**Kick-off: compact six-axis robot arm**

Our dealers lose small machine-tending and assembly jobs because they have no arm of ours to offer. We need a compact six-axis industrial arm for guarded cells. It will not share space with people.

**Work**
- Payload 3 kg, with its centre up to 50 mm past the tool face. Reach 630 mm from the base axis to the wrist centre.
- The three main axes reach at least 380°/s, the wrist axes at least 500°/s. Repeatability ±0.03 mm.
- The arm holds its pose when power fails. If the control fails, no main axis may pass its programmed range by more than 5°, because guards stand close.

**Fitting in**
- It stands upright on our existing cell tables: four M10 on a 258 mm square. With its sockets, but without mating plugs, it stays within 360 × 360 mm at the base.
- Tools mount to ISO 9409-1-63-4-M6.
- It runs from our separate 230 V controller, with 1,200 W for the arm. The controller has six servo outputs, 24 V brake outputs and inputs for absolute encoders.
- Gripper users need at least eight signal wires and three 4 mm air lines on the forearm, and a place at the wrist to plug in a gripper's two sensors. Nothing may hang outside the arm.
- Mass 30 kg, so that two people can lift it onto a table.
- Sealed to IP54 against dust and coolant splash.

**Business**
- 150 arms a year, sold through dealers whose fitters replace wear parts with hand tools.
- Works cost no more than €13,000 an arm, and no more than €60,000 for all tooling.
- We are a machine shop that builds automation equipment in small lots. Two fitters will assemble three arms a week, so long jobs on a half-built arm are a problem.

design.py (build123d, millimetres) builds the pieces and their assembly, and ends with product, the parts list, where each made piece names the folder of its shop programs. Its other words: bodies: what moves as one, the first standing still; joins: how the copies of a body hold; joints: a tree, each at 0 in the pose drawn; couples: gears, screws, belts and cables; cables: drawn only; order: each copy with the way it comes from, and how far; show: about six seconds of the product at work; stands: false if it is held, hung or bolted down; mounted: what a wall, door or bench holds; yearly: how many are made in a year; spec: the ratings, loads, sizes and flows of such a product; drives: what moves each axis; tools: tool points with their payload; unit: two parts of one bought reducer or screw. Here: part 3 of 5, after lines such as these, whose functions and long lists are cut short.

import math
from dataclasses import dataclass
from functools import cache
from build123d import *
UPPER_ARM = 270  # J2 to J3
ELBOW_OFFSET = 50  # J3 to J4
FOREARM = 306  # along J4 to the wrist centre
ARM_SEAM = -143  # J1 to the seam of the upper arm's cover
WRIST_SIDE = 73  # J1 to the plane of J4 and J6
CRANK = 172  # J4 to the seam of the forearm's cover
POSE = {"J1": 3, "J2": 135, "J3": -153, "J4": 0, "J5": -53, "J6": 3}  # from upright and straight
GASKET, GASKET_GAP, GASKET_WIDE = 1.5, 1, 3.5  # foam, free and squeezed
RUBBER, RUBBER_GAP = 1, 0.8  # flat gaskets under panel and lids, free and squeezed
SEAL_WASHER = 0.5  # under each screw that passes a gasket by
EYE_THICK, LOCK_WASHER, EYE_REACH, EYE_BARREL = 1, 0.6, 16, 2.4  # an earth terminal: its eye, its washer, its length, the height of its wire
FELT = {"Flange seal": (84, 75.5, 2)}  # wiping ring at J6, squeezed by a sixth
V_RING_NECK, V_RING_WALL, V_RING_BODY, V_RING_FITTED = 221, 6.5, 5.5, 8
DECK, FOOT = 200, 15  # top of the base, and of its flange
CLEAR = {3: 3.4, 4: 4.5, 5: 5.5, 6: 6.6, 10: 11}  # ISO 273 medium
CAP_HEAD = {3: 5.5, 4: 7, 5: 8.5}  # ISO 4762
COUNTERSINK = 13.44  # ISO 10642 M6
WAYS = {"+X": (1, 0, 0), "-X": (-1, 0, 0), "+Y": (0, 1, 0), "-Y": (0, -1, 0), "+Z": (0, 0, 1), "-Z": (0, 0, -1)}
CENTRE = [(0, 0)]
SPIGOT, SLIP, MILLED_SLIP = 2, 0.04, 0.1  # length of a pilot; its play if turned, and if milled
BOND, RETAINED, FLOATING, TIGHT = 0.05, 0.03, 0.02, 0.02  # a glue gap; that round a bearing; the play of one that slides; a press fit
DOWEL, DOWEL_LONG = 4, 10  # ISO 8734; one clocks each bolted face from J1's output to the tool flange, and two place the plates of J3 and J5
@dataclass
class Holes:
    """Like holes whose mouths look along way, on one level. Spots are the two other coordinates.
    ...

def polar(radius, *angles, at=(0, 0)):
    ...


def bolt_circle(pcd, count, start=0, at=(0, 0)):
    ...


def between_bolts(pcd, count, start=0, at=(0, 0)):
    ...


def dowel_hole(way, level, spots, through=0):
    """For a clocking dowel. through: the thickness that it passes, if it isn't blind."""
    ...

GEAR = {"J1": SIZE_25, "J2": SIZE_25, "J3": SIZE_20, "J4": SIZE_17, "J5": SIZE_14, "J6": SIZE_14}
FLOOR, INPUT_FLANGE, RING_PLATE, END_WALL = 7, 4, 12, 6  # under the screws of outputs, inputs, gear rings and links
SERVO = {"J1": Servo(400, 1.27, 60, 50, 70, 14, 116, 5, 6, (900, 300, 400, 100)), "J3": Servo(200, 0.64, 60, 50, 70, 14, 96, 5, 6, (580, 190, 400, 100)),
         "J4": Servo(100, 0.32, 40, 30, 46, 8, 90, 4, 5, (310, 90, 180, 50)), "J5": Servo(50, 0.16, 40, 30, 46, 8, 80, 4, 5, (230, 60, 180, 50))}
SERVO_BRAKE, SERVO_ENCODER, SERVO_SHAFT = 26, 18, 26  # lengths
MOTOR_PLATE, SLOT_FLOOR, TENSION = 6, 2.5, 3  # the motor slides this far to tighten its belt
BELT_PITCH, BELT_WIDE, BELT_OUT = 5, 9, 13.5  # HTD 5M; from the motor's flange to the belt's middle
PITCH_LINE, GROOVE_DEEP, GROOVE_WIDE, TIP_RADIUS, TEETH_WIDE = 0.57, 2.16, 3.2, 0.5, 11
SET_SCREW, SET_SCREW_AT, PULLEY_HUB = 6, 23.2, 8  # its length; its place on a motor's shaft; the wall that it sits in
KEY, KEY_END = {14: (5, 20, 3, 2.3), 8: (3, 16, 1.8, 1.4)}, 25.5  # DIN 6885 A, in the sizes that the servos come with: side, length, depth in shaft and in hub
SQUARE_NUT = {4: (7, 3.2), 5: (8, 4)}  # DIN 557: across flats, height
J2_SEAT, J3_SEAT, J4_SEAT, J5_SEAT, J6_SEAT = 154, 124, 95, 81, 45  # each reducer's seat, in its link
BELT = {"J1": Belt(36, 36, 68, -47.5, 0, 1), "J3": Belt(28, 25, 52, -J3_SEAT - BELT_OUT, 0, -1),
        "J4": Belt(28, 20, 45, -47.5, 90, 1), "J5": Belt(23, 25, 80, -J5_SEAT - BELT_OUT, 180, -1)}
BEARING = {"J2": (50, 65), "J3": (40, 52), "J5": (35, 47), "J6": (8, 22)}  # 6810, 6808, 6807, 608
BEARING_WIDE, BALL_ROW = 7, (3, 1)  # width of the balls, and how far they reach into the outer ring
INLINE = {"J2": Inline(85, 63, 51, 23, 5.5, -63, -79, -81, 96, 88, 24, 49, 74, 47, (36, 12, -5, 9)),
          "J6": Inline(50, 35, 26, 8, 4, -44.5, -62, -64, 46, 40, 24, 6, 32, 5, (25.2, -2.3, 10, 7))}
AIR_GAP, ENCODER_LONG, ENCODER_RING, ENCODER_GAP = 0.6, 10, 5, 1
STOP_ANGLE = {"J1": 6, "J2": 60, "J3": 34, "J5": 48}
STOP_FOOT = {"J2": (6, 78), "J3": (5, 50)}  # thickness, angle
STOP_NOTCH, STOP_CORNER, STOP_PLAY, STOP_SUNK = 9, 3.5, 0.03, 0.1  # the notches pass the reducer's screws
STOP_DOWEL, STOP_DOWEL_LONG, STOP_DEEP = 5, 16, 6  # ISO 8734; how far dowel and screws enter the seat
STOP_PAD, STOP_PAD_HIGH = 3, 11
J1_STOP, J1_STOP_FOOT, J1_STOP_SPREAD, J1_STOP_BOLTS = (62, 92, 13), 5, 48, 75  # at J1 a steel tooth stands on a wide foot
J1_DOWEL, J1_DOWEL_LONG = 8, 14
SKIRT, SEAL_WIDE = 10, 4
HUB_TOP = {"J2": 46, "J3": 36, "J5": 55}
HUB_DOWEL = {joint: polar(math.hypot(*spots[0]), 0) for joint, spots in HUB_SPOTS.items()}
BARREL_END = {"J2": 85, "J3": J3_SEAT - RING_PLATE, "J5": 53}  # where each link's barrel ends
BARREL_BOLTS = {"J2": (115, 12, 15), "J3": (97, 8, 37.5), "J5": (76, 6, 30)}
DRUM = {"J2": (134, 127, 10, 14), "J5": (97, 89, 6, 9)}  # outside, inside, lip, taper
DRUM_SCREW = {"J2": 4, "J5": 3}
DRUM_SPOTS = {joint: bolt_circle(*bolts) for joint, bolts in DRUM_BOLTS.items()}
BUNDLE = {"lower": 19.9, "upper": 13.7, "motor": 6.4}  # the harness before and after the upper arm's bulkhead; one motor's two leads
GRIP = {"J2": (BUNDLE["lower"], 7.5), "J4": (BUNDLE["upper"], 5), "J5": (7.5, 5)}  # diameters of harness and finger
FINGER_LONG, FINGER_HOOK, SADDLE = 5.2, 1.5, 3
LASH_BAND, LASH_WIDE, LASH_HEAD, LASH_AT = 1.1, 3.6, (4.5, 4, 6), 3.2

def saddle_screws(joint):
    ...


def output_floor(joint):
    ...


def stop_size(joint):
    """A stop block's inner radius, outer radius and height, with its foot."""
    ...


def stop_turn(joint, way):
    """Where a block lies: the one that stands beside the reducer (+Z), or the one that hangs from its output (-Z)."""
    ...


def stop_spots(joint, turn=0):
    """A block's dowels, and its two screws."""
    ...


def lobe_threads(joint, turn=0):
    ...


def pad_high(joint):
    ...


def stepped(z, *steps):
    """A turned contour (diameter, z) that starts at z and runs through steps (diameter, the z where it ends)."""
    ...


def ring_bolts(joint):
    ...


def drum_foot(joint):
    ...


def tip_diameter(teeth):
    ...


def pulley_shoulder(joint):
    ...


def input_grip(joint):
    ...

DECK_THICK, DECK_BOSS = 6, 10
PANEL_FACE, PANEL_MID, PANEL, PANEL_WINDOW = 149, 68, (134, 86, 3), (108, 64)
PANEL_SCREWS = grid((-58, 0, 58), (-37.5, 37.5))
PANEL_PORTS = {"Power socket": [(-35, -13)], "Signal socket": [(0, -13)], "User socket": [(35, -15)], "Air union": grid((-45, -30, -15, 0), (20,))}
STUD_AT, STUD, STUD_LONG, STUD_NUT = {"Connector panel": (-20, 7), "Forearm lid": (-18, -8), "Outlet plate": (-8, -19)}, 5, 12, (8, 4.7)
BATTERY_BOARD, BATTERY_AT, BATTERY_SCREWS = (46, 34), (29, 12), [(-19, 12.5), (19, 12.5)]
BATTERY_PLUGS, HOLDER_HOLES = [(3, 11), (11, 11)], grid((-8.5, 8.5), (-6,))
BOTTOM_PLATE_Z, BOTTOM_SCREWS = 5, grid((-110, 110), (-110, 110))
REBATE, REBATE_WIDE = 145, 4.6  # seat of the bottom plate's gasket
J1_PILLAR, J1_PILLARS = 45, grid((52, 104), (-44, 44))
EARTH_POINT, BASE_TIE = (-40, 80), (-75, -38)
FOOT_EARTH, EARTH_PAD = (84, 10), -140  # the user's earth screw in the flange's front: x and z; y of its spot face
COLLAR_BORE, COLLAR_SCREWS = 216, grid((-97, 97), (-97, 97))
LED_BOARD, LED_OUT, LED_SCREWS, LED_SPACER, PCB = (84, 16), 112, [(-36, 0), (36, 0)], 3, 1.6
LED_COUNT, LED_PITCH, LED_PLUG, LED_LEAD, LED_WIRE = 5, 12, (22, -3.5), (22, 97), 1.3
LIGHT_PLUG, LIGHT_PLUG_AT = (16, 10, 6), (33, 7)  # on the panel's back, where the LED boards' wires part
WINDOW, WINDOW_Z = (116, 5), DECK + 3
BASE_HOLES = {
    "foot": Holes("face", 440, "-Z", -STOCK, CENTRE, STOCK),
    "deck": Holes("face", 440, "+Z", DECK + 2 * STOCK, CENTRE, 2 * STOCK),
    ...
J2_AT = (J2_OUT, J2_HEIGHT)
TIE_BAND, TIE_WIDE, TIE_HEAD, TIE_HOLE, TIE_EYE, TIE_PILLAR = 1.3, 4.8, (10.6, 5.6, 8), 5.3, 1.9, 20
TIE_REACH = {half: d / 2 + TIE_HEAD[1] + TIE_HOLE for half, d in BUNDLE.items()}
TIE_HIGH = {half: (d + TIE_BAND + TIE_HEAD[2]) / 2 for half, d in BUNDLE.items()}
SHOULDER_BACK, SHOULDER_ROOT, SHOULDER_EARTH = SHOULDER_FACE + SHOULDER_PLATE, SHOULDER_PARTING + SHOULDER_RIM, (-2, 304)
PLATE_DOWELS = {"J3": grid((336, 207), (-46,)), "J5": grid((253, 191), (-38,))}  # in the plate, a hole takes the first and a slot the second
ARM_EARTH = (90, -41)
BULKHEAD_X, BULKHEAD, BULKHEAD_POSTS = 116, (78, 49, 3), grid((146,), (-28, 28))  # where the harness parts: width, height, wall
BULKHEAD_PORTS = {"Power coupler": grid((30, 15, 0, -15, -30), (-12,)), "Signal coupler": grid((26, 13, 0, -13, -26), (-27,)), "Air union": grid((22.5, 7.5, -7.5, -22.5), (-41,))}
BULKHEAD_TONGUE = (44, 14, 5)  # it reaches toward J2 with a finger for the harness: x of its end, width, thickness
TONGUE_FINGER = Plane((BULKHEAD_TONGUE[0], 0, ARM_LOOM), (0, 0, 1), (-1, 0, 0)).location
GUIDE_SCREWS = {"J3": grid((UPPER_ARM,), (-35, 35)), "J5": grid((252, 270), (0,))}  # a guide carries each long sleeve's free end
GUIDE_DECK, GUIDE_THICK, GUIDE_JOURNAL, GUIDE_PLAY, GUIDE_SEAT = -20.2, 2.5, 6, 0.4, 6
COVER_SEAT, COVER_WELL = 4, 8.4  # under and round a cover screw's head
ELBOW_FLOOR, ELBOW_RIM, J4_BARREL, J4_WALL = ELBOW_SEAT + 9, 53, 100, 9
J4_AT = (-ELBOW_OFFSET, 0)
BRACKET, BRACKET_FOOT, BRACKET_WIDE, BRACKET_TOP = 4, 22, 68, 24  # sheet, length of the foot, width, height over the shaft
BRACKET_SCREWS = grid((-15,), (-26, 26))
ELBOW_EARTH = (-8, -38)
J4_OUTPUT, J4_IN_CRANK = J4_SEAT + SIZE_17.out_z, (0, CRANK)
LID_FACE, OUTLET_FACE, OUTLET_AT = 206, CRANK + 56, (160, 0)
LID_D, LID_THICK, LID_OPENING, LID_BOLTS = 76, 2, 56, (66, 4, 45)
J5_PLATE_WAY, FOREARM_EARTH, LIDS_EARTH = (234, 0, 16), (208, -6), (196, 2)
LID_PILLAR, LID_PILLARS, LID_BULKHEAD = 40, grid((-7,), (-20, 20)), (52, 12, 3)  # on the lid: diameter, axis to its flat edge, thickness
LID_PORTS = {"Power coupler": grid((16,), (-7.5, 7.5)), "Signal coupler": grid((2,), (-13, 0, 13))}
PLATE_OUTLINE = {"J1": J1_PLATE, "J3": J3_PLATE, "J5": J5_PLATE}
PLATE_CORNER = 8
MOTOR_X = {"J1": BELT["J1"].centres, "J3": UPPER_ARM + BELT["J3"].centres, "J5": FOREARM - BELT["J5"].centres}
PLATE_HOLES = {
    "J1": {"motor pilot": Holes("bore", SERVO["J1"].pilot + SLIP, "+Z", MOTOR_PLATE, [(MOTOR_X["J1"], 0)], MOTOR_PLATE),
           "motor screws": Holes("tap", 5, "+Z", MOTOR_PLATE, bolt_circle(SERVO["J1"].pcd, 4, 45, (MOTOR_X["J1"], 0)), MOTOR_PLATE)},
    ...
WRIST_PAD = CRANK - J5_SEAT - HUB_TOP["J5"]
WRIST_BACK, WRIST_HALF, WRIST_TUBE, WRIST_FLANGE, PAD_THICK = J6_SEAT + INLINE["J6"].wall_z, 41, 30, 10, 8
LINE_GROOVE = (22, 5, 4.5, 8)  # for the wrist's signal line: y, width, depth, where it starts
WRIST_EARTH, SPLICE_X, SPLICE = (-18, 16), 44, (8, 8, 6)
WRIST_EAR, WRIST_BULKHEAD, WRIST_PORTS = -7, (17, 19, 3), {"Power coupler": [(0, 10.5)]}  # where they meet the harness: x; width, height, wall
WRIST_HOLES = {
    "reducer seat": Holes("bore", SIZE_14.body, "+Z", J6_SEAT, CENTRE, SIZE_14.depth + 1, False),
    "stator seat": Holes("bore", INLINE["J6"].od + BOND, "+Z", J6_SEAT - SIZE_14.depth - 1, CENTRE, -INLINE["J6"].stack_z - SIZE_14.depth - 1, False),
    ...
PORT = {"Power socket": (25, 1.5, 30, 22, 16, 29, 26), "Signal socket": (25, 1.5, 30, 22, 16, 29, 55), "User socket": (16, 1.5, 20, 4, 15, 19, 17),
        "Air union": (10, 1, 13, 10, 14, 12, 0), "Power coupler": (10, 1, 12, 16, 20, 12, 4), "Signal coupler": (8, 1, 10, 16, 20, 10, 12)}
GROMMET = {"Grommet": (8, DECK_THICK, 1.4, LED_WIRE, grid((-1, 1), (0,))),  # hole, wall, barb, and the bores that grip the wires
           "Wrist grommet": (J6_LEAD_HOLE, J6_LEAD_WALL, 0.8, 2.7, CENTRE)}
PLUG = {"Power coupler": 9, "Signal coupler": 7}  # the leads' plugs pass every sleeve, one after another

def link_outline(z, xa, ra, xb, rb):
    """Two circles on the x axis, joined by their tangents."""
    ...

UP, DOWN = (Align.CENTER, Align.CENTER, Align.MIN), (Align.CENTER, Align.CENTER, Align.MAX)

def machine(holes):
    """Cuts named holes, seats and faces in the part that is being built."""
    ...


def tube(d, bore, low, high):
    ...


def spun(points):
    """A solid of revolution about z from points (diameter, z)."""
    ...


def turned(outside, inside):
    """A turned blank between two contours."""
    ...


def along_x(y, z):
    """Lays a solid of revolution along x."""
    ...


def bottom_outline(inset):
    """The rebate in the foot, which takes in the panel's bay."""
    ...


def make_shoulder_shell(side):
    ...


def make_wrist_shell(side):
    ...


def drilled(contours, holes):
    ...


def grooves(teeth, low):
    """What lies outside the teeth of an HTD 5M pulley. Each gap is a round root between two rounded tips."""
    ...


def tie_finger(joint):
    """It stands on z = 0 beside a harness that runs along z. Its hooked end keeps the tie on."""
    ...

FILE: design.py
def motor_slots(joint):
    """Slots in a motor plate: centres, width, depth. J1's plate slides on its pillars; at J3 and J5 the motor slides on the plate."""
    if joint == "J1":
        return {"pillar slots": (J1_PILLARS, CLEAR[5], MOTOR_PLATE)}
    servo, at = SERVO[joint], (MOTOR_X[joint], 0)
    bolts, (x, y) = bolt_circle(servo.pcd, 4, 45, at), PLATE_DOWELS[joint][1]
    return {"pilot slot": ([at], servo.pilot + 0.2, MOTOR_PLATE), "head slots": (bolts, CAP_HEAD[servo.screw] + 0.6, MOTOR_PLATE - SLOT_FLOOR),
            "screw slots": (bolts, CLEAR[servo.screw], MOTOR_PLATE), "dowel slot": ([(x, -y)], DOWEL + RETAINED, MOTOR_PLATE)}


def make_motor_plate(joint):
    with BuildPart() as plate:
        with BuildSketch() as outline:
            Polygon(*PLATE_OUTLINE[joint], align=None)
            fillet(outline.vertices(), PLATE_CORNER)
        extrude(amount=MOTOR_PLATE)
        for spots, wide, deep in motor_slots(joint).values():
            with BuildSketch(Plane.XY.offset(MOTOR_PLATE)):
                with Locations(*spots):
                    SlotCenterToCenter(TENSION, wide)
            extrude(amount=-deep, mode=Mode.SUBTRACT)
        machine(PLATE_HOLES[joint])
    return plate.part


def make_j4_motor_bracket():
    """Bent sheet. The motor's flange lies on x = 0 with its shaft on the x axis."""
    servo = SERVO["J4"]
    with BuildPart() as bracket:
        with BuildSketch(Plane.XZ) as side:
            Polygon((-BRACKET_FOOT, ELBOW_FLOOR), (BRACKET, ELBOW_FLOOR), (BRACKET, BRACKET_TOP), (0, BRACKET_TOP), (0, ELBOW_FLOOR + BRACKET), (-BRACKET_FOOT, ELBOW_FLOOR + BRACKET), align=None)
            fillet(side.vertices().sort_by_distance((0, ELBOW_FLOOR + BRACKET, 0))[0], BRACKET)
            fillet(side.vertices().sort_by_distance((BRACKET, ELBOW_FLOOR, 0))[0], 2 * BRACKET)
        extrude(amount=BRACKET_WIDE / 2, both=True)
        with BuildSketch(Plane.YZ):
            Circle(servo.pilot / 2 + 0.15)
            with Locations(*bolt_circle(servo.pcd, 4, 45)):
                Circle(CLEAR[4] / 2)
        extrude(amount=BRACKET, mode=Mode.SUBTRACT)
        with BuildSketch(Plane.XY.offset(ELBOW_FLOOR)):
            with Locations(*BRACKET_SCREWS):
                SlotCenterToCenter(TENSION, CLEAR[4], rotation=90)
        extrude(amount=BRACKET, mode=Mode.SUBTRACT)
    return bracket.part


def wrist_outlines():
    """The wrist housing's flange, and its motor tube with the pad for J5's hub."""
    side, root = WRIST_PAD + SPIGOT, WRIST_PAD - PAD_THICK
    with BuildSketch() as flange:
        Polygon((-WRIST_HALF, -WRIST_HALF), (side, -WRIST_HALF), (side, WRIST_HALF), (-WRIST_HALF, WRIST_HALF), align=None)
        fillet(flange.vertices().group_by(Axis.X)[0], 10)
    with BuildSketch() as body:
        with BuildLine():
            half = [(0, WRIST_TUBE), (root, WRIST_TUBE), (root, WRIST_HALF), (side, WRIST_HALF)]
            Polyline(*[(x, -y) for x, y in half], *half[::-1])
            ThreePointArc((0, WRIST_TUBE), (-WRIST_TUBE, 0), (0, -WRIST_TUBE))
        make_face()
        fillet([v for v in body.vertices() if abs(v.X - root) + abs(abs(v.Y) - WRIST_TUBE) < 0.01], 8.5)
    return flange.sketch, body.sketch


def make_wrist_housing():
    flange, body = wrist_outlines()
    y, wide, deep, start = LINE_GROOVE
    with BuildPart() as housing:
        extrude(Plane.XY.offset(J6_SEAT - WRIST_FLANGE) * flange, amount=WRIST_FLANGE, dir=(0, 0, 1))
        extrude(Plane.XY.offset(WRIST_BACK) * body, amount=J6_SEAT - WRIST_FLANGE - WRIST_BACK, dir=(0, 0, 1))
        machine(WRIST_HOLES)
        with BuildSketch(Plane.YZ.offset(WRIST_PAD - deep)):
            SlotCenterPoint((y, J6_SEAT), (y, start), wide)
        extrude(amount=deep + SPIGOT, mode=Mode.SUBTRACT)
    return housing.part


# ---------------------------------------------------------------- flat pieces and boards
def port_holes(ports):
    for name, spots in ports.items():
        with Locations(*spots):
            Circle(PORT[name][0] / 2 + 0.15, mode=Mode.SUBTRACT)


def make_bottom_plate():
    with BuildPart() as plate:
        with BuildSketch():
            add(bottom_outline(0.4))
            with Locations(*BOTTOM_SCREWS):
                Circle(CLEAR[4] / 2, mode=Mode.SUBTRACT)
        extrude(amount=2)
    return plate.part


def make_bottom_seal():
    with BuildPart() as seal:
        extrude(bottom_outline(0.2) - bottom_outline(REBATE_WIDE - 0.5), amount=GASKET, dir=(0, 0, 1))
    return seal.part


def make_connector_panel():
    with BuildPart() as panel:
        with BuildSketch():
            RectangleRounded(*PANEL[:2], 6)
            port_holes(PANEL_PORTS)
            with Locations(*PANEL_SCREWS):
                Circle(CLEAR[4] / 2, mode=Mode.SUBTRACT)
            with Locations(STUD_AT["Connector panel"]):
                Circle(STUD / 2, mode=Mode.SUBTRACT)
            with Locations(BATTERY_AT):
                with Locations(*BATTERY_SCREWS):
                    Circle(CLEAR[3] / 2, mode=Mode.SUBTRACT)
        extrude(amount=PANEL[2])
    return panel.part


def bulkhead_plane():
    """The back of the upper arm's bulkhead; it looks toward J2."""
    return Plane((BULKHEAD_X + BULKHEAD[2], 0, 0), (0, -1, 0), (-1, 0, 0))


def make_arm_bulkhead():
    wide, high, wall = BULKHEAD
    with BuildPart() as bulkhead:
        with BuildSketch(bulkhead_plane()) as face:
            Rectangle(wide, high, align=(Align.CENTER, Align.MAX))
            fillet(face.vertices().group_by(Axis.Y)[0], 17)
            port_holes(BULKHEAD_PORTS)
        extrude(amount=wall)
        with BuildSketch():
            with Locations((BULKHEAD_X, 0)):
                Rectangle(BULKHEAD_POSTS[0][0] + 6 - BULKHEAD_X, wide, align=(Align.MIN, Align.CENTER))
            with Locations(*BULKHEAD_POSTS):
                Circle(CLEAR[4] / 2, mode=Mode.SUBTRACT)
        extrude(amount=-wall)
        end, tongue_wide, thick = BULKHEAD_TONGUE
        with Locations((end, 0)):
            Box(BULKHEAD_X - end, tongue_wide, thick, align=(Align.MIN, Align.CENTER, Align.MAX))
        with Locations(TONGUE_FINGER):
            add(tie_finger("J2"))
    return bulkhead.part


def wrist_bulkhead_plane():
    """The back of the wrist bulkhead's ear; it looks away from J5's hub."""
    return Plane((WRIST_EAR, WRIST_TUBE, 0), (0, 0, 1), (-1, 0, 0))


def make_wrist_bulkhead():
    """An angle on the housing's flat side, between the ways to the hub's screws."""
    wide, high, wall = WRIST_BULKHEAD
    screws = WRIST_HOLES["bulkhead screws"]
    with BuildPart() as bulkhead:
        with BuildSketch(wrist_bulkhead_plane()) as ear:
            Rectangle(wide, high, align=(Align.CENTER, Align.MIN))
            fillet(ear.vertices().group_by(Axis.Y)[-1], 6)
            port_holes(WRIST_PORTS)
        extrude(amount=wall)
        with Locations((WRIST_EAR, WRIST_TUBE)):
            Box(screws.spots[0][0] + 4.5 - WRIST_EAR, wall, wide, align=(Align.MIN, Align.MIN, Align.CENTER))
        with Locations(*screws.places()):
            Hole(CLEAR[3] / 2)
    return bulkhead.part


def make_lid_bulkhead():
    d, flat, thick = LID_BULKHEAD
    with BuildPart() as bulkhead:
        with BuildSketch():
            Circle(d / 2)
            split(bisect_by=Plane.YZ.offset(-flat))
            port_holes(LID_PORTS)
            with Locations(*LID_PILLARS):
                Circle(CLEAR[3] / 2, mode=Mode.SUBTRACT)
        extrude(amount=thick)
    return bulkhead.part


def make_lid(name, ports, pillars=()):
    with BuildPart() as lid:
        with BuildSketch():
            Circle(LID_D / 2)
            port_holes(ports)
            with Locations(*bolt_circle(*LID_BOLTS), *pillars):
                Circle(CLEAR[3] / 2, mode=Mode.SUBTRACT)
            with Locations(STUD_AT[name]):
                Circle(STUD / 2, mode=Mode.SUBTRACT)
        extrude(amount=LID_THICK)
    return lid.part


def make_panel_seal():
    with BuildPart() as seal:
        with BuildSketch():
            RectangleRounded(*PANEL[:2], 6)
            RectangleRounded(*PANEL_WINDOW, 7, mode=Mode.SUBTRACT)
            with Locations(*PANEL_SCREWS):
                Circle(CLEAR[4] / 2, mode=Mode.SUBTRACT)
        extrude(amount=RUBBER)
    return seal.part


def make_lid_seal():
    with BuildPart() as seal:
        add(tube(LID_D, LID_OPENING, 0, RUBBER))
        with Locations(*bolt_circle(*LID_BOLTS)):
            Hole(CLEAR[3] / 2)
    return seal.part


def make_felt_ring(name):
    d, bore, thick = FELT[name]
    return tube(d, bore, 0, thick)


def make_stop_pad(joint):
    inner, outer, _ = stop_size(joint)
    with BuildPart() as pad:
        Box(outer - inner - 0.5, pad_high(joint), STOP_PAD, align=UP)
    return pad.part


def make_board(size, screws):
    with BuildPart() as board:
        with BuildSketch():
            Rectangle(*size)
            with Locations(*screws):
                Circle(1.6, mode=Mode.SUBTRACT)
        extrude(amount=PCB)
    return board.part


def make_led_board():
    return make_board(LED_BOARD, LED_SCREWS)


def make_battery_board():
    return make_board(BATTERY_BOARD, BATTERY_SCREWS + HOLDER_HOLES)

# ---------------------------------------------------------------- bought units
def make_reducer_housing(g):
    """Circular spline, input bearings and the outer ring of the crossed roller bearing."""
    top = g.out_z - SPIGOT - 1
    contours = stepped(-g.depth, (g.body - SLIP, 0), (g.od, g.flange), (g.body, top)), stepped(-g.depth, (g.shaft + 0.1, 2), (g.out_d + 0.1, top))
    return drilled(contours, {"flange": Holes("drill", g.screw + 0.5, "+Z", g.flange, bolt_circle(g.pcd, g.count), g.flange)})


def output_threads(g):
    return Holes("tap", g.out_screw, "+Z", g.out_z, bolt_circle(g.out_pcd, g.out_count), 7)


def input_threads(g):
    return Holes("tap", 3, "-Z", g.in_z, bolt_circle(g.in_pcd, 6), 5)


def make_reducer_output(g):
    return drilled((stepped(2.05, (g.out_d, g.out_z)), stepped(2.05, (g.shaft + 0.9, g.out_z))),
                   {"threads": output_threads(g), "dowel": dowel_hole("+Z", g.out_z, g.out_dowel)})


def make_reducer_input(g):
    top = g.out_z - 0.5
    return drilled((stepped(g.in_z, (g.in_d, -g.depth - 0.1), (g.shaft, top)), stepped(g.in_z, (g.bore, top))), {"threads": input_threads(g)})


def servo_block(servo, low, high):
    """The case, with its corners cut back for the flange's screws and nuts."""
    across = servo.pcd - CAP_HEAD[servo.screw] - 0.5
    with BuildPart() as block:
        with BuildSketch(Plane.XY.offset(low)):
            Rectangle(servo.square, servo.square)
            Rectangle(across, across, rotation=45, mode=Mode.INTERSECT)
        extrude(amount=high - low)
    return block.part


def make_servo_stator(servo):
    back = SERVO_BRAKE + SERVO_ENCODER - servo.length
    with BuildPart() as stator:
        add(servo_block(servo, back, 0))
        with BuildSketch():
            RectangleRounded(servo.square, servo.square, 3)
            with Locations(*bolt_circle(servo.pcd, 4, 45)):
                Circle(CLEAR[servo.screw] / 2, mode=Mode.SUBTRACT)
        extrude(amount=-servo.flange)
        Cylinder(servo.pilot / 2, 2.5, align=UP)
        with Locations(servo_outlet(servo, "power")):
            Cylinder(4.5, 8, align=DOWN)
        Hole(servo.shaft / 2 + 0.03)
        add(tube(0.55 * servo.square + 1, 0, back + 5, -8), mode=Mode.SUBTRACT)
    return stator.part


def make_shaft_key(shaft):
    """It lies along a motor's shaft, on the side toward +x."""
    side, long, deep, _ = KEY[shaft]
    with BuildPart() as key:
        with BuildSketch(Plane.YZ.offset(shaft / 2 - deep)):
            with Locations((0, KEY_END - long / 2)):
                SlotOverall(long, side, rotation=90)
        extrude(amount=side)
    return key.part


def pulley_threads(shaft):
    """One set screw bears on the key, the other on the shaft at right angles to it. Each is as deep as its screw's tip."""
    side, _, deep, _ = KEY[shaft]
    return {way: Holes("tap", 4, way, shaft / 2 + PULLEY_HUB, [(0, SET_SCREW_AT)], PULLEY_HUB - proud) for way, proud in (("+X", side - deep), ("+Y", 0))}


def make_servo_rotor(servo):
    back = SERVO_BRAKE + SERVO_ENCODER - servo.length
    with BuildPart() as rotor:
        add(tube(servo.shaft, 0, 8 - servo.length, SERVO_SHAFT))
        add(tube(0.55 * servo.square, 0, back + 5.1, -8.1))
        add(make_shaft_key(servo.shaft), mode=Mode.SUBTRACT)
    return rotor.part


def make_servo_brake(servo):
    with BuildPart() as brake:
        add(servo_block(servo, SERVO_ENCODER - servo.length, SERVO_BRAKE + SERVO_ENCODER - servo.length))
        add(tube(servo.shaft + 1, 0, -servo.length, 0), mode=Mode.SUBTRACT)
    return brake.part


def servo_outlet(servo, lead):
    """Mouth of the power or the signal outlet: a keyed socket on J1 and J4, the gland of a flying lead on J3 and J5."""
    (x, y), = polar(servo.square / 2 + 4, 45)
    return Plane((x, y, (SERVO_ENCODER + SERVO_BRAKE + 6 if lead == "power" else SERVO_ENCODER / 2) - servo.length), z_dir=(x, y, 0))


def make_servo_encoder(servo):
    with BuildPart() as cap:
        add(tube(servo.square - 2, 0, -servo.length, SERVO_ENCODER - servo.length))
        fillet(cap.edges().sort_by(Axis.Z)[0], 2)
        add(tube(servo.shaft + 1, 0, 6 - servo.length, 0), mode=Mode.SUBTRACT)
        with Locations(servo_outlet(servo, "signal")):
            Cylinder(4.5, 8, align=DOWN)
    return cap.part


def make_motor_pulley(joint):
    teeth, shaft = BELT[joint].driver, SERVO[joint].shaft
    d, low, high = tip_diameter(teeth), BELT_OUT - TEETH_WIDE / 2, BELT_OUT + TEETH_WIDE / 2
    side, _, _, keyway = KEY[shaft]
    with BuildPart() as pulley:
        add(spun(stepped(low - 1, (d + 3, low), (d, high), (d + 3, high + 1), (shaft + 2 * PULLEY_HUB, high + 8)) + [(shaft + TIGHT, high + 8), (shaft + TIGHT, low - 1)]))
        add(grooves(teeth, low), mode=Mode.SUBTRACT)
        Box(shaft / 2 + keyway, side, 2 * SERVO_SHAFT, align=(Align.MIN, Align.CENTER, Align.MIN), mode=Mode.SUBTRACT)
        for hole in pulley_threads(shaft).values():
            with Locations(*hole.places()):
                Cylinder(hole.d / 2, PULLEY_HUB + 1, align=DOWN, mode=Mode.SUBTRACT)
    return pulley.part


def on_belt(belt, s, h=0):
    """The point s along the pitch line, clockwise from the top of the driven pulley, and h outside it."""
    (r1, r2), c = belt.radii, belt.centres
    a = math.asin((r1 - r2) / c)
    run, wrap = c * math.cos(a), r2 * (math.pi - 2 * a)
    if s < run:
        return (r1 + h) * math.sin(a) + s * math.cos(a), (r1 + h) * math.cos(a) - s * math.sin(a)
    if s < run + wrap:
        return polar(r2 + h, math.degrees(math.pi / 2 - a - (s - run) / r2), at=(c, 0))[0]
    s -= run + wrap
    if s < run:
        return c + (r2 + h) * math.sin(a) - s * math.cos(a), -(r2 + h) * math.cos(a) - s * math.sin(a)
    return polar(r1 + h, math.degrees(a - math.pi / 2 - (s - run) / r1))[0]


def make_belt(belt):
    flank = [(0.6, 1.9), (1.25, 1.3), (1.5, 0)]
    tooth = [(-u, h) for u, h in flank[::-1]] + flank
    inside = Wire.make_polygon([on_belt(belt, (k + 0.5) * BELT_PITCH + u, -PITCH_LINE - h) for k in range(belt.teeth) for u, h in tooth])
    back = link_outline(0, 0, belt.radii[0] + 1.2, belt.centres, belt.radii[1] + 1.2)
    with BuildPart() as loop:
        extrude(Plane.XY.offset(-BELT_WIDE / 2) * Face(back, [inside]), amount=BELT_WIDE, dir=(0, 0, 1))
    return loop.part


def make_frameless_stator(m):
    low, high = m.stack_z, m.stack_z + m.stack
    with BuildPart() as stator:
        add(tube(m.od, m.gap_d, low, high))
        add(tube(m.od - 4, m.gap_d + 2.6, low - m.winding, high + m.winding))
        with Locations((0, 0, low - m.winding), (0, 0, high + m.winding)):  # between the coils
            with PolarLocations((m.od + m.gap_d) / 4, 18, 10):
                Box(m.od - m.gap_d, 1, 1.5 * m.winding, mode=Mode.SUBTRACT)
    return stator.part


def make_frameless_rotor(m):
    with BuildPart() as rotor:
        add(tube(m.gap_d - 2 * AIR_GAP, m.bore, m.stack_z - 2, m.stack_z + m.stack + 2))
        with Locations((0, 0, m.stack_z + m.stack / 2)):  # between the magnets
            with PolarLocations(m.gap_d / 2 - AIR_GAP, 20):
                Box(4, 0.5, m.stack + 4, mode=Mode.SUBTRACT)
    return rotor.part


def through_holes(m):
    """Three screws pass through encoder and brake."""
    return {"screws": Holes("drill", CLEAR[3], "+Z", m.wall_z, bolt_circle(m.brake_pcd, 3, 60), m.brake_long + ENCODER_LONG)}


def make_brake_body(m):
    with BuildPart() as body:
        add(tube(m.brake_d, m.tail_d + 6, m.wall_z - m.brake_long, m.wall_z))
        add(tube(m.disc_d + 1, 0, m.wall_z - 7.1, m.wall_z - 2.9), mode=Mode.SUBTRACT)  # between friction flange and armature
        machine(through_holes(m))
    return body.part


def make_brake_disc(m):
    """It floats along the shaft's two flats."""
    with BuildPart() as disc:
        add(tube(m.disc_d, 0, m.wall_z - 7, m.wall_z - 3))
        add(tube(m.tail_d + 4.5, 0, m.wall_z - 13, m.wall_z - 3))
        with BuildSketch(Plane.XY.offset(m.wall_z)):
            Circle(m.tail_d / 2)
            Rectangle(m.flats, m.disc_d, mode=Mode.INTERSECT)
        extrude(amount=-m.brake_long, mode=Mode.SUBTRACT)
    return disc.part


def make_encoder_head(m):
    top, (x, y, mouth, d) = m.wall_z - m.brake_long, m.outlet
    with BuildPart() as head:
        add(tube(m.brake_d, m.tail_d + 2, top - ENCODER_LONG, top))
        add(tube(m.tail_d + 17, 0, top - 6.5, top), mode=Mode.SUBTRACT)
        with BuildSketch(Plane.XY.offset(top - ENCODER_LONG)):
            with Locations((x, y)):
                Circle(d / 2)
        extrude(amount=mouth)
        machine(through_holes(m))
    return head.part


def ring_thread(m):
    """For the set screw that holds an encoder's ring on one of the shaft's flats."""
    return Holes("tap", 3, "+X", m.tail_d / 2 + 7.5, [(0, m.wall_z - m.brake_long - ENCODER_GAP - ENCODER_RING / 2)], 8)


def make_encoder_ring(m):
    top = m.wall_z - m.brake_long - ENCODER_GAP
    with BuildPart() as ring:
        add(tube(m.tail_d + 15, m.tail_d, top - ENCODER_RING, top))
        machine({"set screw": ring_thread(m)})
    return ring.part


def make_bearing_ring(joint, which):
    """The ball row goes with the inner ring, and runs in the outer ring's groove."""
    bore, d = BEARING[joint]
    race = 12.5 if joint == "J6" else (bore + d) / 2
    gap, side = 0.1 * (which == "outer"), (BEARING_WIDE - BALL_ROW[0]) / 2
    track = stepped(0, (race + gap, side - gap / 2), (race + 2 * BALL_ROW[1] + gap, BEARING_WIDE - side + gap / 2), (race + gap, BEARING_WIDE))
    return turned(track, stepped(0, (bore, BEARING_WIDE))) if which == "inner" else turned(stepped(0, (d, BEARING_WIDE)), track)


def make_lip_seal(shaft, seat):
    """As sold: its rim is larger than the seat, and its lip smaller than the shaft."""
    low, rim, lip = SKIRT - SEAL_WIDE, seat + 0.3, shaft - 0.8
    return spun([(rim, low), (rim, SKIRT), (shaft + 2, SKIRT), (lip, SKIRT - 1), (lip, SKIRT - 2), (shaft + 3, SKIRT - 1.5), (seat - 2.5, SKIRT - 1.5), (seat - 2.5, low)])


def make_v_ring():
    """As fitted, with its back on z = 0. Bore and lip are drawn a little into what they press on."""
    bore, rim, heel, lip = V_RING_NECK - 0.8, V_RING_NECK + 2 * V_RING_WALL, -V_RING_BODY, -V_RING_FITTED - 0.5
    return spun([(bore, 0), (rim - 2, 0), (rim - 2, heel + 0.5), (bore + 5, heel + 0.5), (rim, lip + 1), (rim - 1, lip), (bore, heel)])


def make_dowel(d, long):
    return turned(stepped(0, (d, long)), stepped(0, (0, long)))


def make_square_nut(d):
    flats, high = SQUARE_NUT[d]
    with BuildPart() as nut:
        Box(flats, flats, high, align=DOWN)
        Hole(d / 2)
    return nut.part


def make_pillar(thread, long, stud):
    """A hexagon standoff on z = 0, with a stud below or tapped right through."""
    with BuildPart() as pillar:
        with BuildSketch():
            RegularPolygon({3: 5.5, 4: 7, 5: 8}[thread] / 2, 6, major_radius=False)
        extrude(amount=long)
        if stud:
            Cylinder(thread / 2, stud, align=DOWN)
        with Locations((0, 0, long)):
            Cylinder(thread / 2, 12 if stud else long, align=DOWN, mode=Mode.SUBTRACT)
    return pillar.part


def make_harness_tie(half):
    """A cable tie, drawn tight. Its screw eye lies on the origin and the harness runs along x."""
    radius, reach, high = BUNDLE[half] / 2, TIE_REACH[half], TIE_HIGH[half]
    with BuildPart() as tie:
        with BuildSketch(Plane.YZ):
            with Locations((-reach, high)):
                for r, mode in ((radius + TIE_BAND, Mode.ADD), (radius, Mode.SUBTRACT)):
                    Circle(r, mode=mode)
                    Rectangle(r, r, align=(Align.MIN, Align.MAX), mode=mode)
        extrude(amount=TIE_WIDE / 2, both=True)
        with Locations((0, -TIE_HOLE - TIE_HEAD[1] / 2)):
            Box(*TIE_HEAD, align=UP)
        with BuildSketch():
            Circle(TIE_HOLE - 0.1)
            Rectangle(1.4 * TIE_HOLE, TIE_HOLE + 1, align=(Align.CENTER, Align.MAX))
            Circle(TIE_HOLE / 2, mode=Mode.SUBTRACT)
        extrude(amount=TIE_EYE)
    return tie.part


def make_cable_tie(joint):
    """Drawn tight round the harness, on the z axis, and its finger."""
    bundle, finger = (d / 2 for d in GRIP[joint])
    inside, outside = (link_outline(LASH_AT, 0, bundle + band, bundle + finger, finger + band) for band in (0, LASH_BAND))
    with BuildPart() as tie:
        extrude(Face(outside, [inside]), amount=LASH_WIDE / 2, both=True)
        with Locations(Rot(0, 0, -math.degrees(math.asin((bundle - finger) / (bundle + finger)))) * Pos(0, bundle, LASH_AT)):
            Box(*LASH_HEAD, align=(Align.MIN, Align.MIN, Align.CENTER))
    return tie.part


def make_coupler(name):
    # A feed-through with a lead's plug in each end, as one piece
    thread, _, flange, front, behind, *_ = PORT[name]
    return turned(stepped(-behind, (PLUG[name], -8), (thread, 0), (flange, 2), (PLUG[name], front)), stepped(-behind, (0, front)))


def make_light_plug():
    # Plug and socket as one piece
    with BuildPart() as plug:
        Box(*LIGHT_PLUG, align=DOWN)
        fillet(plug.edges().filter_by(Axis.X), 0.5)
    return plug.part


def make_lead_splice():
    with BuildPart() as splice:
        Box(*SPLICE, align=(Align.MIN, Align.CENTER, Align.MIN))
        fillet(splice.edges().filter_by(Axis.X), 1)
    return splice.part


@cache
def seam_faces(link):
    """The short and the long edge along which a link's two shells meet, on the shell toward +y."""
    shell = make_shoulder_shell("rear") if link == "shoulder" else make_wrist_shell("lower")
    return shell.faces().filter_by(Axis.Y).group_by(Axis.Y)[0].sort_by(SortBy.AREA)


def make_seam_tape(link, which):
    with BuildPart() as tape:
        extrude(seam_faces(link)[which == "long"], amount=GASKET, dir=(0, -1, 0))
    return tape.part


def make_neck_tape(d):
    return tube(d + 2 * GASKET, d, -2.5, 2.5)


def make_grommet(name):
    hole, wall, barb, bore, spots = GROMMET[name]
    with BuildPart() as grommet:
        add(spun([(0, -wall - barb), (hole - 1, -wall - barb), (hole + barb, -wall)] + stepped(-wall, (hole, 0), (1.5 * hole, 1.8)) + [(0, 1.8)]))
        with Locations(*spots):
            Hole(bore / 2)
    return grommet.part


def make_sealing_washer(d):
    return tube(2 * d, d + 0.1, 0, SEAL_WASHER)


def make_lock_washer():
    with BuildPart() as washer:
        add(tube(10, 5.3, 0, LOCK_WASHER))
        with PolarLocations(5, 11):
            Box(2.4, 0.8, 2, mode=Mode.SUBTRACT)
    return washer.part


def make_earth_terminal():
    with BuildPart() as terminal:
        with BuildSketch():
            Circle(5)
            Rectangle(4, EYE_REACH, align=(Align.CENTER, Align.MIN))
            Circle(2.65, mode=Mode.SUBTRACT)
        extrude(amount=EYE_THICK)
        with Locations(Plane((0, EYE_REACH, EYE_BARREL), z_dir=(0, 1, 0))):
            Cylinder(2, 7, align=DOWN)
    return terminal.part


def make_port(name):
    thread, _, flange, front, behind, _, contacts = PORT[name]
    with BuildPart() as port:
        add(turned(stepped(-behind, (thread, 0), (flange, 3), (thread - 1.5, front)), stepped(-behind, (0 if contacts else 4.1, front))))
        if contacts:
            add(tube(thread - 4, thread - 7, front - 6, front), mode=Mode.SUBTRACT)
            with Locations((0, 0, front)):
                rings = {17: (11, 6), 26: (16, 8, 2), 55: (24, 18, 10, 3)}[contacts]
                with Locations(*[spot for k, count in enumerate(rings) for spot in bolt_circle((thread - 10) * (1 - k / (len(rings) - 0.4)), count)]):
                    Cylinder(0.5 if name == "Power socket" else 0.38, 5, align=DOWN, mode=Mode.SUBTRACT)
    return port.part


def make_port_nut(name):
    across = PORT[name][5]
    with BuildPart() as nut:
        with BuildSketch():
            if name in PLUG:  # round and slotted for a tube key, as the couplers stand close
                Circle(across / 2)
                with GridLocations(across, 0, 2, 1):
                    Rectangle(1, 1.5, mode=Mode.SUBTRACT)
            else:
                RegularPolygon(across / 2, 6, major_radius=False, rotation=30)
            Circle(PORT[name][0] / 2, mode=Mode.SUBTRACT)
        extrude(amount=-3.5)
    return nut.part


def make_tool_socket():
    return turned(stepped(-7, (8, 0), (10, 9)), stepped(-7, (0, 3), (8, 9)))


def make_socket_cap():
    return turned(stepped(4, (8, 9), (14, 17)), stepped(4, (0, 17)))


def make_wrist_switch():
    return turned(stepped(-7, (6, 0), (8, 2), (4, 23)), stepped(-7, (0, 23)))


def socket_screw(outline, key, top):
    with BuildPart() as screw:
        add(spun(outline))
        with BuildSketch(Plane.XY.offset(top)):
            RegularPolygon(key / 2, 6, major_radius=False)
        extrude(amount=-0.6 * key, mode=Mode.SUBTRACT)
    return screw.part


def shank(d, long):
    return [(0, -long), (0.78 * d, -long), (d, 0.12 * d - long), (d, 0)]


def make_cap_screw(d, long):
    head = CAP_HEAD[d]
    return socket_screw(shank(d, long) + [(head, 0), (head, 0.9 * d), (0.9 * head, d), (0, d)], {3: 2.5, 4: 3, 5: 4}[d], d)


def make_button_screw(d, long):
    head, high = 1.9 * d, 0.55 * d
    return socket_screw(shank(d, long) + [(head, 0), (head, 0.15 * high), (0.91 * head, 0.4 * high), (0.45 * head, high), (0, high)], {3: 2, 4: 2.5}[d], high)


def make_countersunk_screw(d, long):
    return socket_screw(shank(d, long)[:-1] + [(d, (d - COUNTERSINK) / 2), (COUNTERSINK, 0), (0, 0)], 4, 0)


def make_set_screw(d):
    return socket_screw(shank(d, SET_SCREW) + [(0, 0)], d / 2, 0)


def make_earth_stud():
    # Its flush head is left out
    return spun([(d, -z) for d, z in shank(STUD, STUD_LONG)] + [(0, 0)])


def make_earth_nut():
    flats, high = STUD_NUT
    with BuildPart() as nut:
        with BuildSketch():
            RegularPolygon(flats / 2, 6, major_radius=False)
            Circle(STUD / 2, mode=Mode.SUBTRACT)
        extrude(amount=high)
    return nut.part


def make_tapping_screw():
    return socket_screw(shank(2.9, 19) + [(5.6, 0), (5.6, 1.4), (4, 2.4), (0, 2.4)], 2, 2.4)


# ---------------------------------------------------------------- frames of the links, reducers and outputs
GROUND = Location()
FLIP = Rot(180, 0, 0)
TURRET = Rot(0, 0, POSE["J1"])
ARM = TURRET * Plane((ARM_SEAM, *J2_AT), (0, 0, 1), (1, 0, 0)).location * Rot(0, 0, -POSE["J2"])
ELBOW = ARM * Pos(UPPER_ARM, 0, WRIST_SIDE - ARM_SEAM) * Rot(0, 0, -POSE["J3"])
FORE = ELBOW * Pos(0, -ELBOW_OFFSET, 0) * Rot(POSE["J4"], 0, 0) * Pos(0, 0, -CRANK)
WRIST = FORE * Pos(FOREARM, 0, CRANK) * Rot(0, 0, -POSE["J5"]) * Rot(0, 90, 0)
SEAT = {"J1": Pos(0, 0, DECK), "J2": ARM * Pos(0, 0, J2_SEAT), "J3": ARM * Pos(UPPER_ARM, 0, J3_SEAT),
        "J4": ELBOW * Pos(J4_SEAT, 0, 0) * along_x(*J4_AT), "J5": FORE * Pos(FOREARM, 0, J5_SEAT), "J6": WRIST * Pos(0, 0, J6_SEAT)}
SENSE = {"J1": 1, "J2": -1, "J3": -1, "J4": 1, "J5": -1, "J6": 1}  # of the joint's angle about its reducer's z
OUTPUT = {j: seat * Rot(0, 0, POSE[j] * (1 if j == "J2" else SENSE[j])) for j, seat in SEAT.items()}
LINKS = ["base", "shoulder", "upper arm", "elbow", "forearm", "wrist", "flange"]
CARRIER = {"J1": "base", "J2": "upper arm", "J3": "upper arm", "J4": "elbow", "J5": "forearm", "J6": "wrist"}  # of motor and reducer
DRIVEN = {"J1": "shoulder", "J2": "shoulder", "J3": "elbow", "J4": "forearm", "J5": "wrist", "J6": "flange"}  # on the output
PANEL_FRAME = Plane((0, PANEL_FACE + RUBBER_GAP, PANEL_MID), (-1, 0, 0), (0, 1, 0)).location
OUTLET_FRAME = FORE * Pos(*OUTLET_AT, OUTLET_FACE + RUBBER_GAP)
LID_FRAME = FORE * Pos(LID_FACE + RUBBER_GAP, 0, 0) * along_x(*J4_IN_CRANK)
ARM_BULKHEAD_FRAME, LID_BULKHEAD_FRAME = ARM * bulkhead_plane().location, LID_FRAME * Pos(0, 0, -LID_PILLAR) * FLIP
WRIST_BULKHEAD_FRAME = WRIST * wrist_bulkhead_plane().location
BATTERY_PILLAR = 30
STUD_FRAME = {name: frame * Pos(*STUD_AT[name]) * FLIP for name, frame in zip(STUD_AT, (PANEL_FRAME, LID_FRAME, OUTLET_FRAME))}
# Each earth screw and stud, and the turn of each terminal under it.
EARTH = {"base": (Pos(*EARTH_POINT, DECK - DECK_BOSS) * Rot(0, 180, 0), (0, 60)),
         "shoulder": (TURRET * Pos(SHOULDER_BACK, 0, 0) * along_x(*SHOULDER_EARTH), (-90,)),
         "upper arm": (ARM * Pos(*ARM_EARTH, 0) * FLIP, (90, -90)),
         "elbow": (ELBOW * Pos(*ELBOW_EARTH, ELBOW_FLOOR), (-90, -130)),
         "forearm": (FORE * Pos(*FOREARM_EARTH, 0), (180, 0)),
         "wrist": (WRIST * Pos(WRIST_PAD + SPIGOT, 0, 0) * along_x(*WRIST_EARTH), (-90,)),
         "lids": (FORE * Pos(*LIDS_EARTH, 0), (0, 180)),
         **{name: (frame * Pos(0, 0, LOCK_WASHER), (turn,)) for (name, frame), turn in zip(STUD_FRAME.items(), (90, 180, -90))}}


def terminals(link):
    frame, turns = EARTH[link]
    return [frame * Pos(0, 0, k * EYE_THICK) * Rot(0, 0, turn) for k, turn in enumerate(turns)]


def point(frame, *xyz):
    return (frame * Pos(*xyz)).position


def heading(frame, way):
    return point(frame, *(WAYS[way] if isinstance(way, str) else way)) - frame.position


def listed(vector):
    return [round(v, 5) for v in vector]


def belt_frame(joint):
    return SEAT[joint] * Rot(0, 0, BELT[joint].toward) * Pos(0, 0, BELT[joint].z)


def motor_frame(joint, turn=0):
    belt = BELT[joint]
    return belt_frame(joint) * Pos(belt.centres, 0, -belt.looks * BELT_OUT) * Rot(0, 0, turn) * (GROUND if belt.looks > 0 else FLIP)


def pulley_turns(belt):
    """The angles at which the driven pulley and the motor's pulley have a belt tooth."""
    x1, y1 = on_belt(belt, (belt.teeth - 3.5) * BELT_PITCH)
    x2, y2 = max(on_belt(belt, (k + 0.5) * BELT_PITCH) for k in range(belt.teeth))
    return math.degrees(math.atan2(y1, x1)), math.degrees(math.atan2(y2, x2 - belt.centres))


PLUG_TURN = {"J1": 90, "J3": -90, "J4": 90, "J5": -90}

# ---------------------------------------------------------------- copies, joins and the order of assembly
PLACES, BODIES, JOINS, SCREWS, ORDER, ARM_STEPS = {}, {link: [] for link in LINKS}, [], {}, [], []


def fit(name, body, *places):
    """Adds copies of a piece to a body and gives their names."""
    first = len(PLACES.setdefault(name, [])) + 1
    PLACES[name] += places
    names = [f"{name}-{first + k}" for k in range(len(places))]
    BODIES.setdefault(body, []).extend(names)
    return names


def put(names, frame=None, way="+Z", travel=60):
    return {"put": names, "from": listed(heading(frame, way)), "travel": travel} if frame else {"put": names}


def bench(name, *steps):
    """Builds a group aside."""
    ORDER.append({"group": name, "steps": list(steps)})
    return ["@" + name]


def joined(names, other, how):
    JOINS.extend([name, other, how] for name in names)
    return names


def screwed(kind, d, long, body, frame, places, way):
    """The step that drives like screws."""
    name, standard = {"cap": (f"Cap screw M{d}x{long}, thread lock", "ISO4762 M"), "button": (f"Button screw M{d}x{long}, nylon patch", "ISO7380 M"),
                      "countersunk": (f"Countersunk screw M{d}x{long}, thread lock", "ISO10642 M"), "tapping": ("Tapping screw", "TAPPING ")}[kind]
    SCREWS[name] = {"bought": f"{standard}{d}x{long}", "finish": "zinc steel"}
    return put(fit(name, body, *[frame * place for place in places]), frame, way, long + 12)


def dowelled(body, frame, spots, level, holder, way):
    """Clocking dowels, half in the face of their holder."""
    return put(joined(fit("Clocking dowel", body, *[frame * Pos(*spot, level - DOWEL_LONG / 2) for spot in spots]), holder, "glue"), frame, way, 20)


def sealed_screws(d, long, body, frame, places, way):
    """Button screws, each on a sealing washer."""
    return [put(fit(f"Sealing washer M{d}", body, *[frame * place for place in places]), frame, way, 70),
            screwed("button", d, long, body, frame, [place * Pos(0, 0, SEAL_WASHER) for place in places], way)]


def heads(way, level, spots):
    """Places for screws whose heads look along way, and that way."""
    return Holes("drill", 0, way, level, spots, 0).places(), way


def input_frame(joint):
    return SEAT[joint] * Rot(0, 0, BELT[joint].toward + pulley_turns(BELT[joint])[0] if joint in BELT else 0)


def bearing(joint, z, shaft, housing=None, way="+Z"):
    """It is pressed on its shaft. Its outer ring is bonded into a motor's housing, and floats in a motor plate."""
    place = SEAT[joint] * Pos(0, 0, z)
    outer = fit(f"{joint} bearing outer ring", CARRIER[joint], place)
    if housing:
        joined(outer, housing, "glue")
    return put(outer + joined(fit(f"{joint} bearing inner ring", f"{joint} input", place), shaft, "press"), place, way, 110)


def on_input(joint):
    """The driven pulley or the rotor shaft is screwed to the wave generator. A long pulley first has its bearing pressed up to the shoulder."""
    g, shaft, fast = GEAR[joint], input_frame(joint), f"{joint} input"
    piece = fit(f"{joint} driven pulley" if joint in BELT else f"{joint} rotor shaft", fast, shaft)
    if joint in BELT and joint in BEARING:
        piece = bench(f"{joint} pulley", put(piece), bearing(joint, pulley_shoulder(joint), piece[0]))
    if joint in INLINE:  # the rotor is bonded on before the screws' heads stand in its way
        piece = bench(f"{joint} rotor", put(piece), put(joined(fit(f"{joint} motor rotor", fast, shaft), piece[0], "glue"), shaft, "-Z", 90))
    return [put(piece, shaft, "-Z", 130), screwed("cap", 3, input_grip(joint) + 4, fast, shaft, *heads("-Z", g.in_z - input_grip(joint), bolt_circle(g.in_pcd, 6)))]


def gear_unit(joint):
    """A reducer goes into its seat; J4's is bedded on flange sealant."""
    g, seat, fast, shaft = GEAR[joint], SEAT[joint], f"{joint} input", input_frame(joint)
    parts = (fit(f"{joint} reducer housing", CARRIER[joint], seat * Rot(0, 0, {"J1": 15, "J6": 22.5}.get(joint, 0)))
             + fit(f"{joint} reducer output", DRIVEN[joint], OUTPUT[joint]) + fit(f"{joint} wave generator", fast, shaft))
    steps = [put(parts), *on_input(joint), dowelled(DRIVEN[joint], OUTPUT[joint], g.out_dowel, g.out_z, parts[1], "+Z")]
    if joint == "J6":  # its small bearing is pressed on by the inner ring, and finds its place in the seat before the retainer sets
        steps.append(bearing(joint, INLINE[joint].bearing_z, "J6 rotor shaft-1", "Wrist housing-1", "-Z"))
    return [put(bench(f"{joint} gear", *steps), seat, "+Z", 170),
            screwed("cap", g.screw, 16 if g.flange > 7 else 12, CARRIER[joint], PLACES[f"{joint} reducer housing"][0], *heads("+Z", g.flange, bolt_circle(g.pcd, g.count)))]


def inline_drive(joint, housing):
    """Bearing, stator, gear, brake and encoder of J2 or J6 go into their housing. Brake and encoder come off again with their screws."""
    m, seat, body, fast = INLINE[joint], SEAT[joint], CARRIER[joint], f"{joint} input"
    return [*([bearing(joint, m.bearing_z, "J2 rotor shaft-1", housing)] if joint == "J2" else []),  # it would not pass the stator
            put(joined(fit(f"{joint} motor stator", body, seat), housing, "glue"), seat, "+Z", 90),
            *gear_unit(joint),
            put(fit(f"{joint} brake body", body, seat) + fit(f"{joint} brake disc", fast, seat), seat, "-Z"),
            put(fit(f"{joint} encoder ring", fast, seat), seat, "-Z"),
            put(fit("Encoder set screw, thread lock", fast, seat * along_x(*ring_thread(m).spots[0]) * Pos(0, 0, (m.flats - SLIP) / 2 + SET_SCREW)), seat, "+X", 10),
            put(fit(f"{joint} encoder head", body, seat), seat, "-Z"),
            screwed("cap", 3, 40, body, seat, *heads("-Z", m.wall_z - m.brake_long - ENCODER_LONG, bolt_circle(m.brake_pcd, 3, 60)))]


def motor_unit(joint, plate, under_heads, *more):
    """A housed servo on its plate, with its pulley. under_heads: the plate under the screws' heads, or 0 if the plate is tapped."""
    servo, body, fast = SERVO[joint], CARRIER[joint], f"{joint} motor"
    case, shaft = motor_frame(joint, PLUG_TURN[joint]), motor_frame(joint, pulley_turns(BELT[joint])[1])
    parts = [name for part in ("stator", "brake", "encoder") for name in fit(f"{joint} servo {part}", body, case)] + fit(f"{joint} servo rotor", fast, shaft)
    corners = [case * Rot(0, 0, 45 + 90 * k) * Pos(0, servo.pcd / 2, -servo.flange) for k in range(4)]
    if under_heads:  # each square nut lies with a whole side against the case, so it cannot turn
        long = 2 * math.ceil((under_heads + servo.flange + SQUARE_NUT[servo.screw][1]) / 2)
        fixing = [put(fit(f"Motor nut M{servo.screw}", body, corner), corner, "+Y", 60) for corner in corners]
        fixing.append(screwed("cap", servo.screw, long, body, case, *heads("+Z", under_heads, bolt_circle(servo.pcd, 4, 45))))
    else:
        fixing = [{"put": screwed("cap", servo.screw, servo.flange + MOTOR_PLATE, body, corner, *heads("-Z", 0, CENTRE))["put"],
                   "path": [listed(heading(corner, "-Z") * 20), listed(heading(corner, "+Y") * 60)]} for corner in corners]
    return bench(f"{joint} motor", put(plate), put(parts, case, "-Z", 40), *fixing,
                 put(fit(f"Shaft key {KEY[servo.shaft][0]}", fast, shaft), shaft, "+X", 10),
                 put(fit(f"{joint} motor pulley", fast, shaft), shaft, "+Z", 30),
                 *[put(fit("Set screw, thread lock", fast, shaft * hole.places(hole.depth - SET_SCREW)[0]), shaft, way, 10) for way, hole in pulley_threads(servo.shaft).items()], *more)


def belt_on(joint):
    return {"put": fit(f"{joint} belt", CARRIER[joint], belt_frame(joint)), "in_place": "wound"}


def stop(joint, body, frame, way):
    """A stop block on a face that looks along way. Its foot or its dowels take the blow; the standing block carries the pads."""
    (inner, outer, high), keyed = stop_size(joint), joint in STOP_FOOT
    sunk = STOP_FOOT[joint][0] + STOP_SUNK if keyed else 0
    place = frame * Rot(0, 0, stop_turn(joint, way)) * (GROUND if way == "+Z" else FLIP) * Pos(0, 0, -sunk)
    name, deep, screw, seat = (("J1 stop", J1_DOWEL_LONG - J1_STOP_FOOT, ("countersunk", 6, 16), J1_STOP_FOOT) if joint == "J1"
                               else ("Stop", STOP_DEEP, ("cap", 4, high + STOP_DEEP), high))
    block = fit(f"{joint} stop block", body, place)
    steps = [put(block)]
    if not keyed:
        steps.append(put(joined(fit(f"{name} dowel", body, *[place * Pos(x, y, -deep) for x, y in stop_spots(joint)[0]]), block[0], "glue"), place, "-Z", 20))
    for side in (-1, 1) * (way == "+Z"):
        middle = (high + sunk + 1) / 2 if keyed else high - pad_high(joint) / 2
        end = place * Rot(0, 0, side * STOP_ANGLE[joint] / 2) * Pos((inner + outer) / 2, 0, middle) * Rot(-90 * side, 0, 0)
        steps.append(put(joined(fit(f"{name} pad", body, end), block[0], "glue"), end, "+Z", 10))
    setting = put(bench(f"{joint} stop on the {body}", *steps) if steps[1:] else block, place, "+Z", 30)
    if not keyed:
        return [setting, screwed(*screw, body, place, *heads("+Z", seat, stop_spots(joint)[1]))]
    if way == "+Z":
        joined(block, f"{joint} gear ring-1", "glue")
        return [setting]
    lobes = lobe_threads(joint)
    return [setting, screwed("cap", lobes.d, 10, body, place, *heads("-Z", sunk - SPIGOT - FLOOR, lobes.spots))]


def tied(half, body, frame):
    return [put(fit(f"Harness tie {half}", body, frame), frame, "+Z", 30), screwed("cap", 5, 10, body, frame, *heads("+Z", TIE_EYE, CENTRE))]


def earthed(name, travel, body=None):
    """A link's earth screw, with the terminals of the wire that comes and of the one that goes on; or a stud's terminal and nut."""
    frame, eyes, body = EARTH[name][0], terminals(name), body or name
    top = EYE_THICK * len(eyes) + LOCK_WASHER
    return [*[put(fit("Earth terminal", body, eye), frame, "+Z", travel) for eye in eyes],
            put(fit("Lock washer", body, frame * Pos(0, 0, top - LOCK_WASHER)), frame, "+Z", travel),
            put(fit("Earth nut", body, frame * Pos(0, 0, top)), frame, "+Z", travel) if name in STUD_AT else screwed("cap", 5, 10, body, frame, *heads("+Z", top, CENTRE))]


def studded(name, body, frame, thick):
    """A plate with its earth stud, clinched in from outside. A toothed washer bites the plate under the terminal."""
    inside = STUD_FRAME[name]
    return [put(fit(name, body, frame)), put(joined(fit("Earth stud", body, inside * Pos(0, 0, -thick)), f"{name}-1", "press"), inside, "-Z", 20),
            put(fit("Lock washer", body, inside), inside, "+Z", 20), *earthed(name, 20, body)]


def lashed(joint, body, frame):
    """A tie round the harness and a finger that lies in frame."""
    return {"put": fit(f"{joint} cable tie", body, frame), "in_place": "tied"}


def saddled(joint):
    """The saddle slips over the threaded harness where it leaves the sleeve."""
    body, frame = DRIVEN[joint], OUTPUT[joint] * Pos(0, 0, GEAR[joint].out_z + FLOOR + SADDLE)
    return [put(fit(f"{joint} cable saddle", body, frame), frame, "+Z", 100), screwed("button", 3, 8, body, frame, *heads("+Z", 0, saddle_screws(joint))), lashed(joint, body, frame)]


def guided(joint, frame):
    return [put(fit(f"{joint} cable guide", CARRIER[joint], frame), frame, "-Z", 30),
            screwed("cap", 4, GUIDE_SEAT + MOTOR_PLATE, CARRIER[joint], frame, *heads("-Z", -MOTOR_PLATE - GUIDE_SEAT, GUIDE_SCREWS[joint]))]


def neck_tape(name, body, place, holder):
    """Self-adhesive foam tape, wound once round a neck that a shell closes on."""
    return {"put": joined(fit(name, body, place), holder, "glue"), "in_place": "wound"}


def shell_half(link, half, frame):
    """A shell. The one toward +y has foam tape on its seam."""
    shell = fit(f"{link.capitalize()} shell {half}", link, frame)
    if half in ("front", "upper"):
        return shell
    return bench(f"{link} shell", put(shell), *[put(joined(fit(f"{link.capitalize()} seam tape {which}", link, frame), shell[0], "glue"), frame, "-Y", 10) for which in ("short", "long")])


def sealed(name, body, frame):
    """The flat gasket under a plate that lies in frame."""
    return put(fit(name, body, frame * Pos(0, 0, -RUBBER_GAP)), frame, "+Z", 20)


def sleeve(joint, holder):
    return put(joined(fit(f"{joint} cable sleeve", DRIVEN[joint], OUTPUT[joint]), holder, "press"), SEAT[joint], "-Z", 40)


def output_screws(joint):
    g, floor = GEAR[joint], output_floor(joint)
    return screwed("cap", g.out_screw, 20 if joint == "J1" else 12, DRIVEN[joint], OUTPUT[joint], *heads("+Z", g.out_z + floor, bolt_circle(g.out_pcd, g.out_count)))

def level_joint(joint):
    """J2, J3 or J5 from gear ring to hub, built on the bench."""
    g, seat, out, body, ring = GEAR[joint], SEAT[joint], OUTPUT[joint], CARRIER[joint], f"{joint} gear ring-1"
    hub = bench(f"{joint} hub", put(fit(f"{joint} hub", DRIVEN[joint], out)), sleeve(joint, f"{joint} hub-1"),
                *stop(joint, DRIVEN[joint], out * Pos(0, 0, g.out_z - SPIGOT), "-Z"))
    steps = [put(fit(f"{joint} gear ring", body, seat)),
             *stop(joint, body, seat, "+Z"),
             *(inline_drive(joint, ring) if joint in INLINE else gear_unit(joint)),
             put(joined(fit(f"{joint} lip seal", body, seat), ring, "press"), seat, "+Z", 25),
             put(hub, seat, "+Z", 180), output_screws(joint),
             dowelled(DRIVEN[joint], out, HUB_DOWEL[joint], HUB_TOP[joint], f"{joint} hub-1", "+Z"),
             dowelled(body, seat, between_bolts(*ring_bolts(joint)), -RING_PLATE, ring, "-Z")]
    if joint in DRUM:
        lip = DRUM[joint][2]
        steps += [put(fit(f"{joint} drum", body, seat), seat, "-Z", 110),
                  screwed("cap", DRUM_SCREW[joint], lip + 6, body, seat, *heads("-Z", -RING_PLATE - lip, DRUM_SPOTS[joint])),
                  dowelled(body, seat, between_bolts(*BARREL_BOLTS[joint]), drum_foot(joint), f"{joint} drum-1", "-Z")]
    return bench(joint, *steps)


def barrel_screws(joint, frame, x):
    return screwed("cap", 4, 12, CARRIER[joint], frame, *heads("-Z", BARREL_END[joint] - END_WALL, bolt_circle(*BARREL_BOLTS[joint], at=(x, 0))))


def ports(table, body, frame, thick):
    steps = []
    for name, spots in table.items():
        steps += [put(fit(name, body, *[frame * Pos(x, y, thick) for x, y in spots]), frame, "+Z", 25),
                  put(fit(f"{name} nut", body, *[frame * Pos(x, y, 0) for x, y in spots]), frame, "-Z", 25)]
    return steps


def covered(link, casting, frame, gasket_z, feet, way):
    """Gasket, cover and screws of a link."""
    name = link.capitalize()
    return [put(joined(fit(f"{name} gasket", link, frame * Pos(0, 0, gasket_z)), casting, "glue"), frame, way),
            put(fit(f"{name} cover", link, frame), frame, way),
            *sealed_screws(4, 10, link, frame, [Plane(foot, z_dir=WAYS[way]).offset(COVER_SEAT).location for foot in feet], way)]


def then(*steps):
    ORDER.extend(steps)


def in_jig(*steps):
    ARM_STEPS.extend(steps)


# Base and J1
then(put(fit("Base", "base", GROUND)))
then(*gear_unit("J1"))
J1_PLATE_Z = DECK - DECK_BOSS - J1_PILLAR - MOTOR_PLATE
then(put(fit("Deck pillar", "base", *heads("-Z", DECK - DECK_BOSS, J1_PILLARS + [BASE_TIE])[0]), GROUND, "-Z", 200),
     *tied("lower", "base", Pos(*BASE_TIE, DECK - DECK_BOSS - J1_PILLAR) * Rot(0, 0, 90) * FLIP),
     put(motor_unit("J1", fit("J1 motor plate", "base", Pos(0, 0, J1_PLATE_Z)), 0), GROUND, "-Z", 180),
     screwed("cap", 5, 16, "base", GROUND, *heads("-Z", J1_PLATE_Z, J1_PILLARS)), belt_on("J1"),
     *stop("J1", "base", SEAT["J1"], "+Z"))
SIDES = [Rot(0, 0, 90 * k) for k in range(4)]
BOARD_SPOTS = BASE_HOLES["board screws"].spots
then(*earthed("base", 200), put(joined(fit("Grommet", "base", *[side * Pos(*LED_LEAD, DECK) for side in SIDES]), "Base-1", "snap"), GROUND),
     put(fit("Lock washer", "base", *BASE_HOLES["earth screw"].places()), GROUND, "-Y", 20),
     screwed("cap", 5, 10, "base", GROUND, *heads("-Y", EARTH_PAD - LOCK_WASHER, [FOOT_EARTH])))  # for the user's bonding wire
then(put(fit("Board spacer", "base", *heads("+Z", DECK, BOARD_SPOTS)[0]), GROUND),
     put(fit("LED board", "base", *[side * Pos(0, LED_OUT, DECK + LED_SPACER) for side in SIDES]), GROUND),
     screwed("button", 3, 10, "base", GROUND, *heads("+Z", DECK + LED_SPACER + PCB, BOARD_SPOTS)),
     put(bench("collar", put(joined(fit("Collar", "base", GROUND), "Base-1", "glue")),  # bedded on silicone sealant
               *[put(joined(fit("Light window", "base", side * Pos(0, 0, WINDOW_Z)), "Collar-1", "glue"), side, "+Y", 20) for side in SIDES]), GROUND),
     screwed("tapping", 2.9, 19, "base", GROUND, *heads("-Z", DECK - DECK_THICK, COLLAR_SCREWS)))
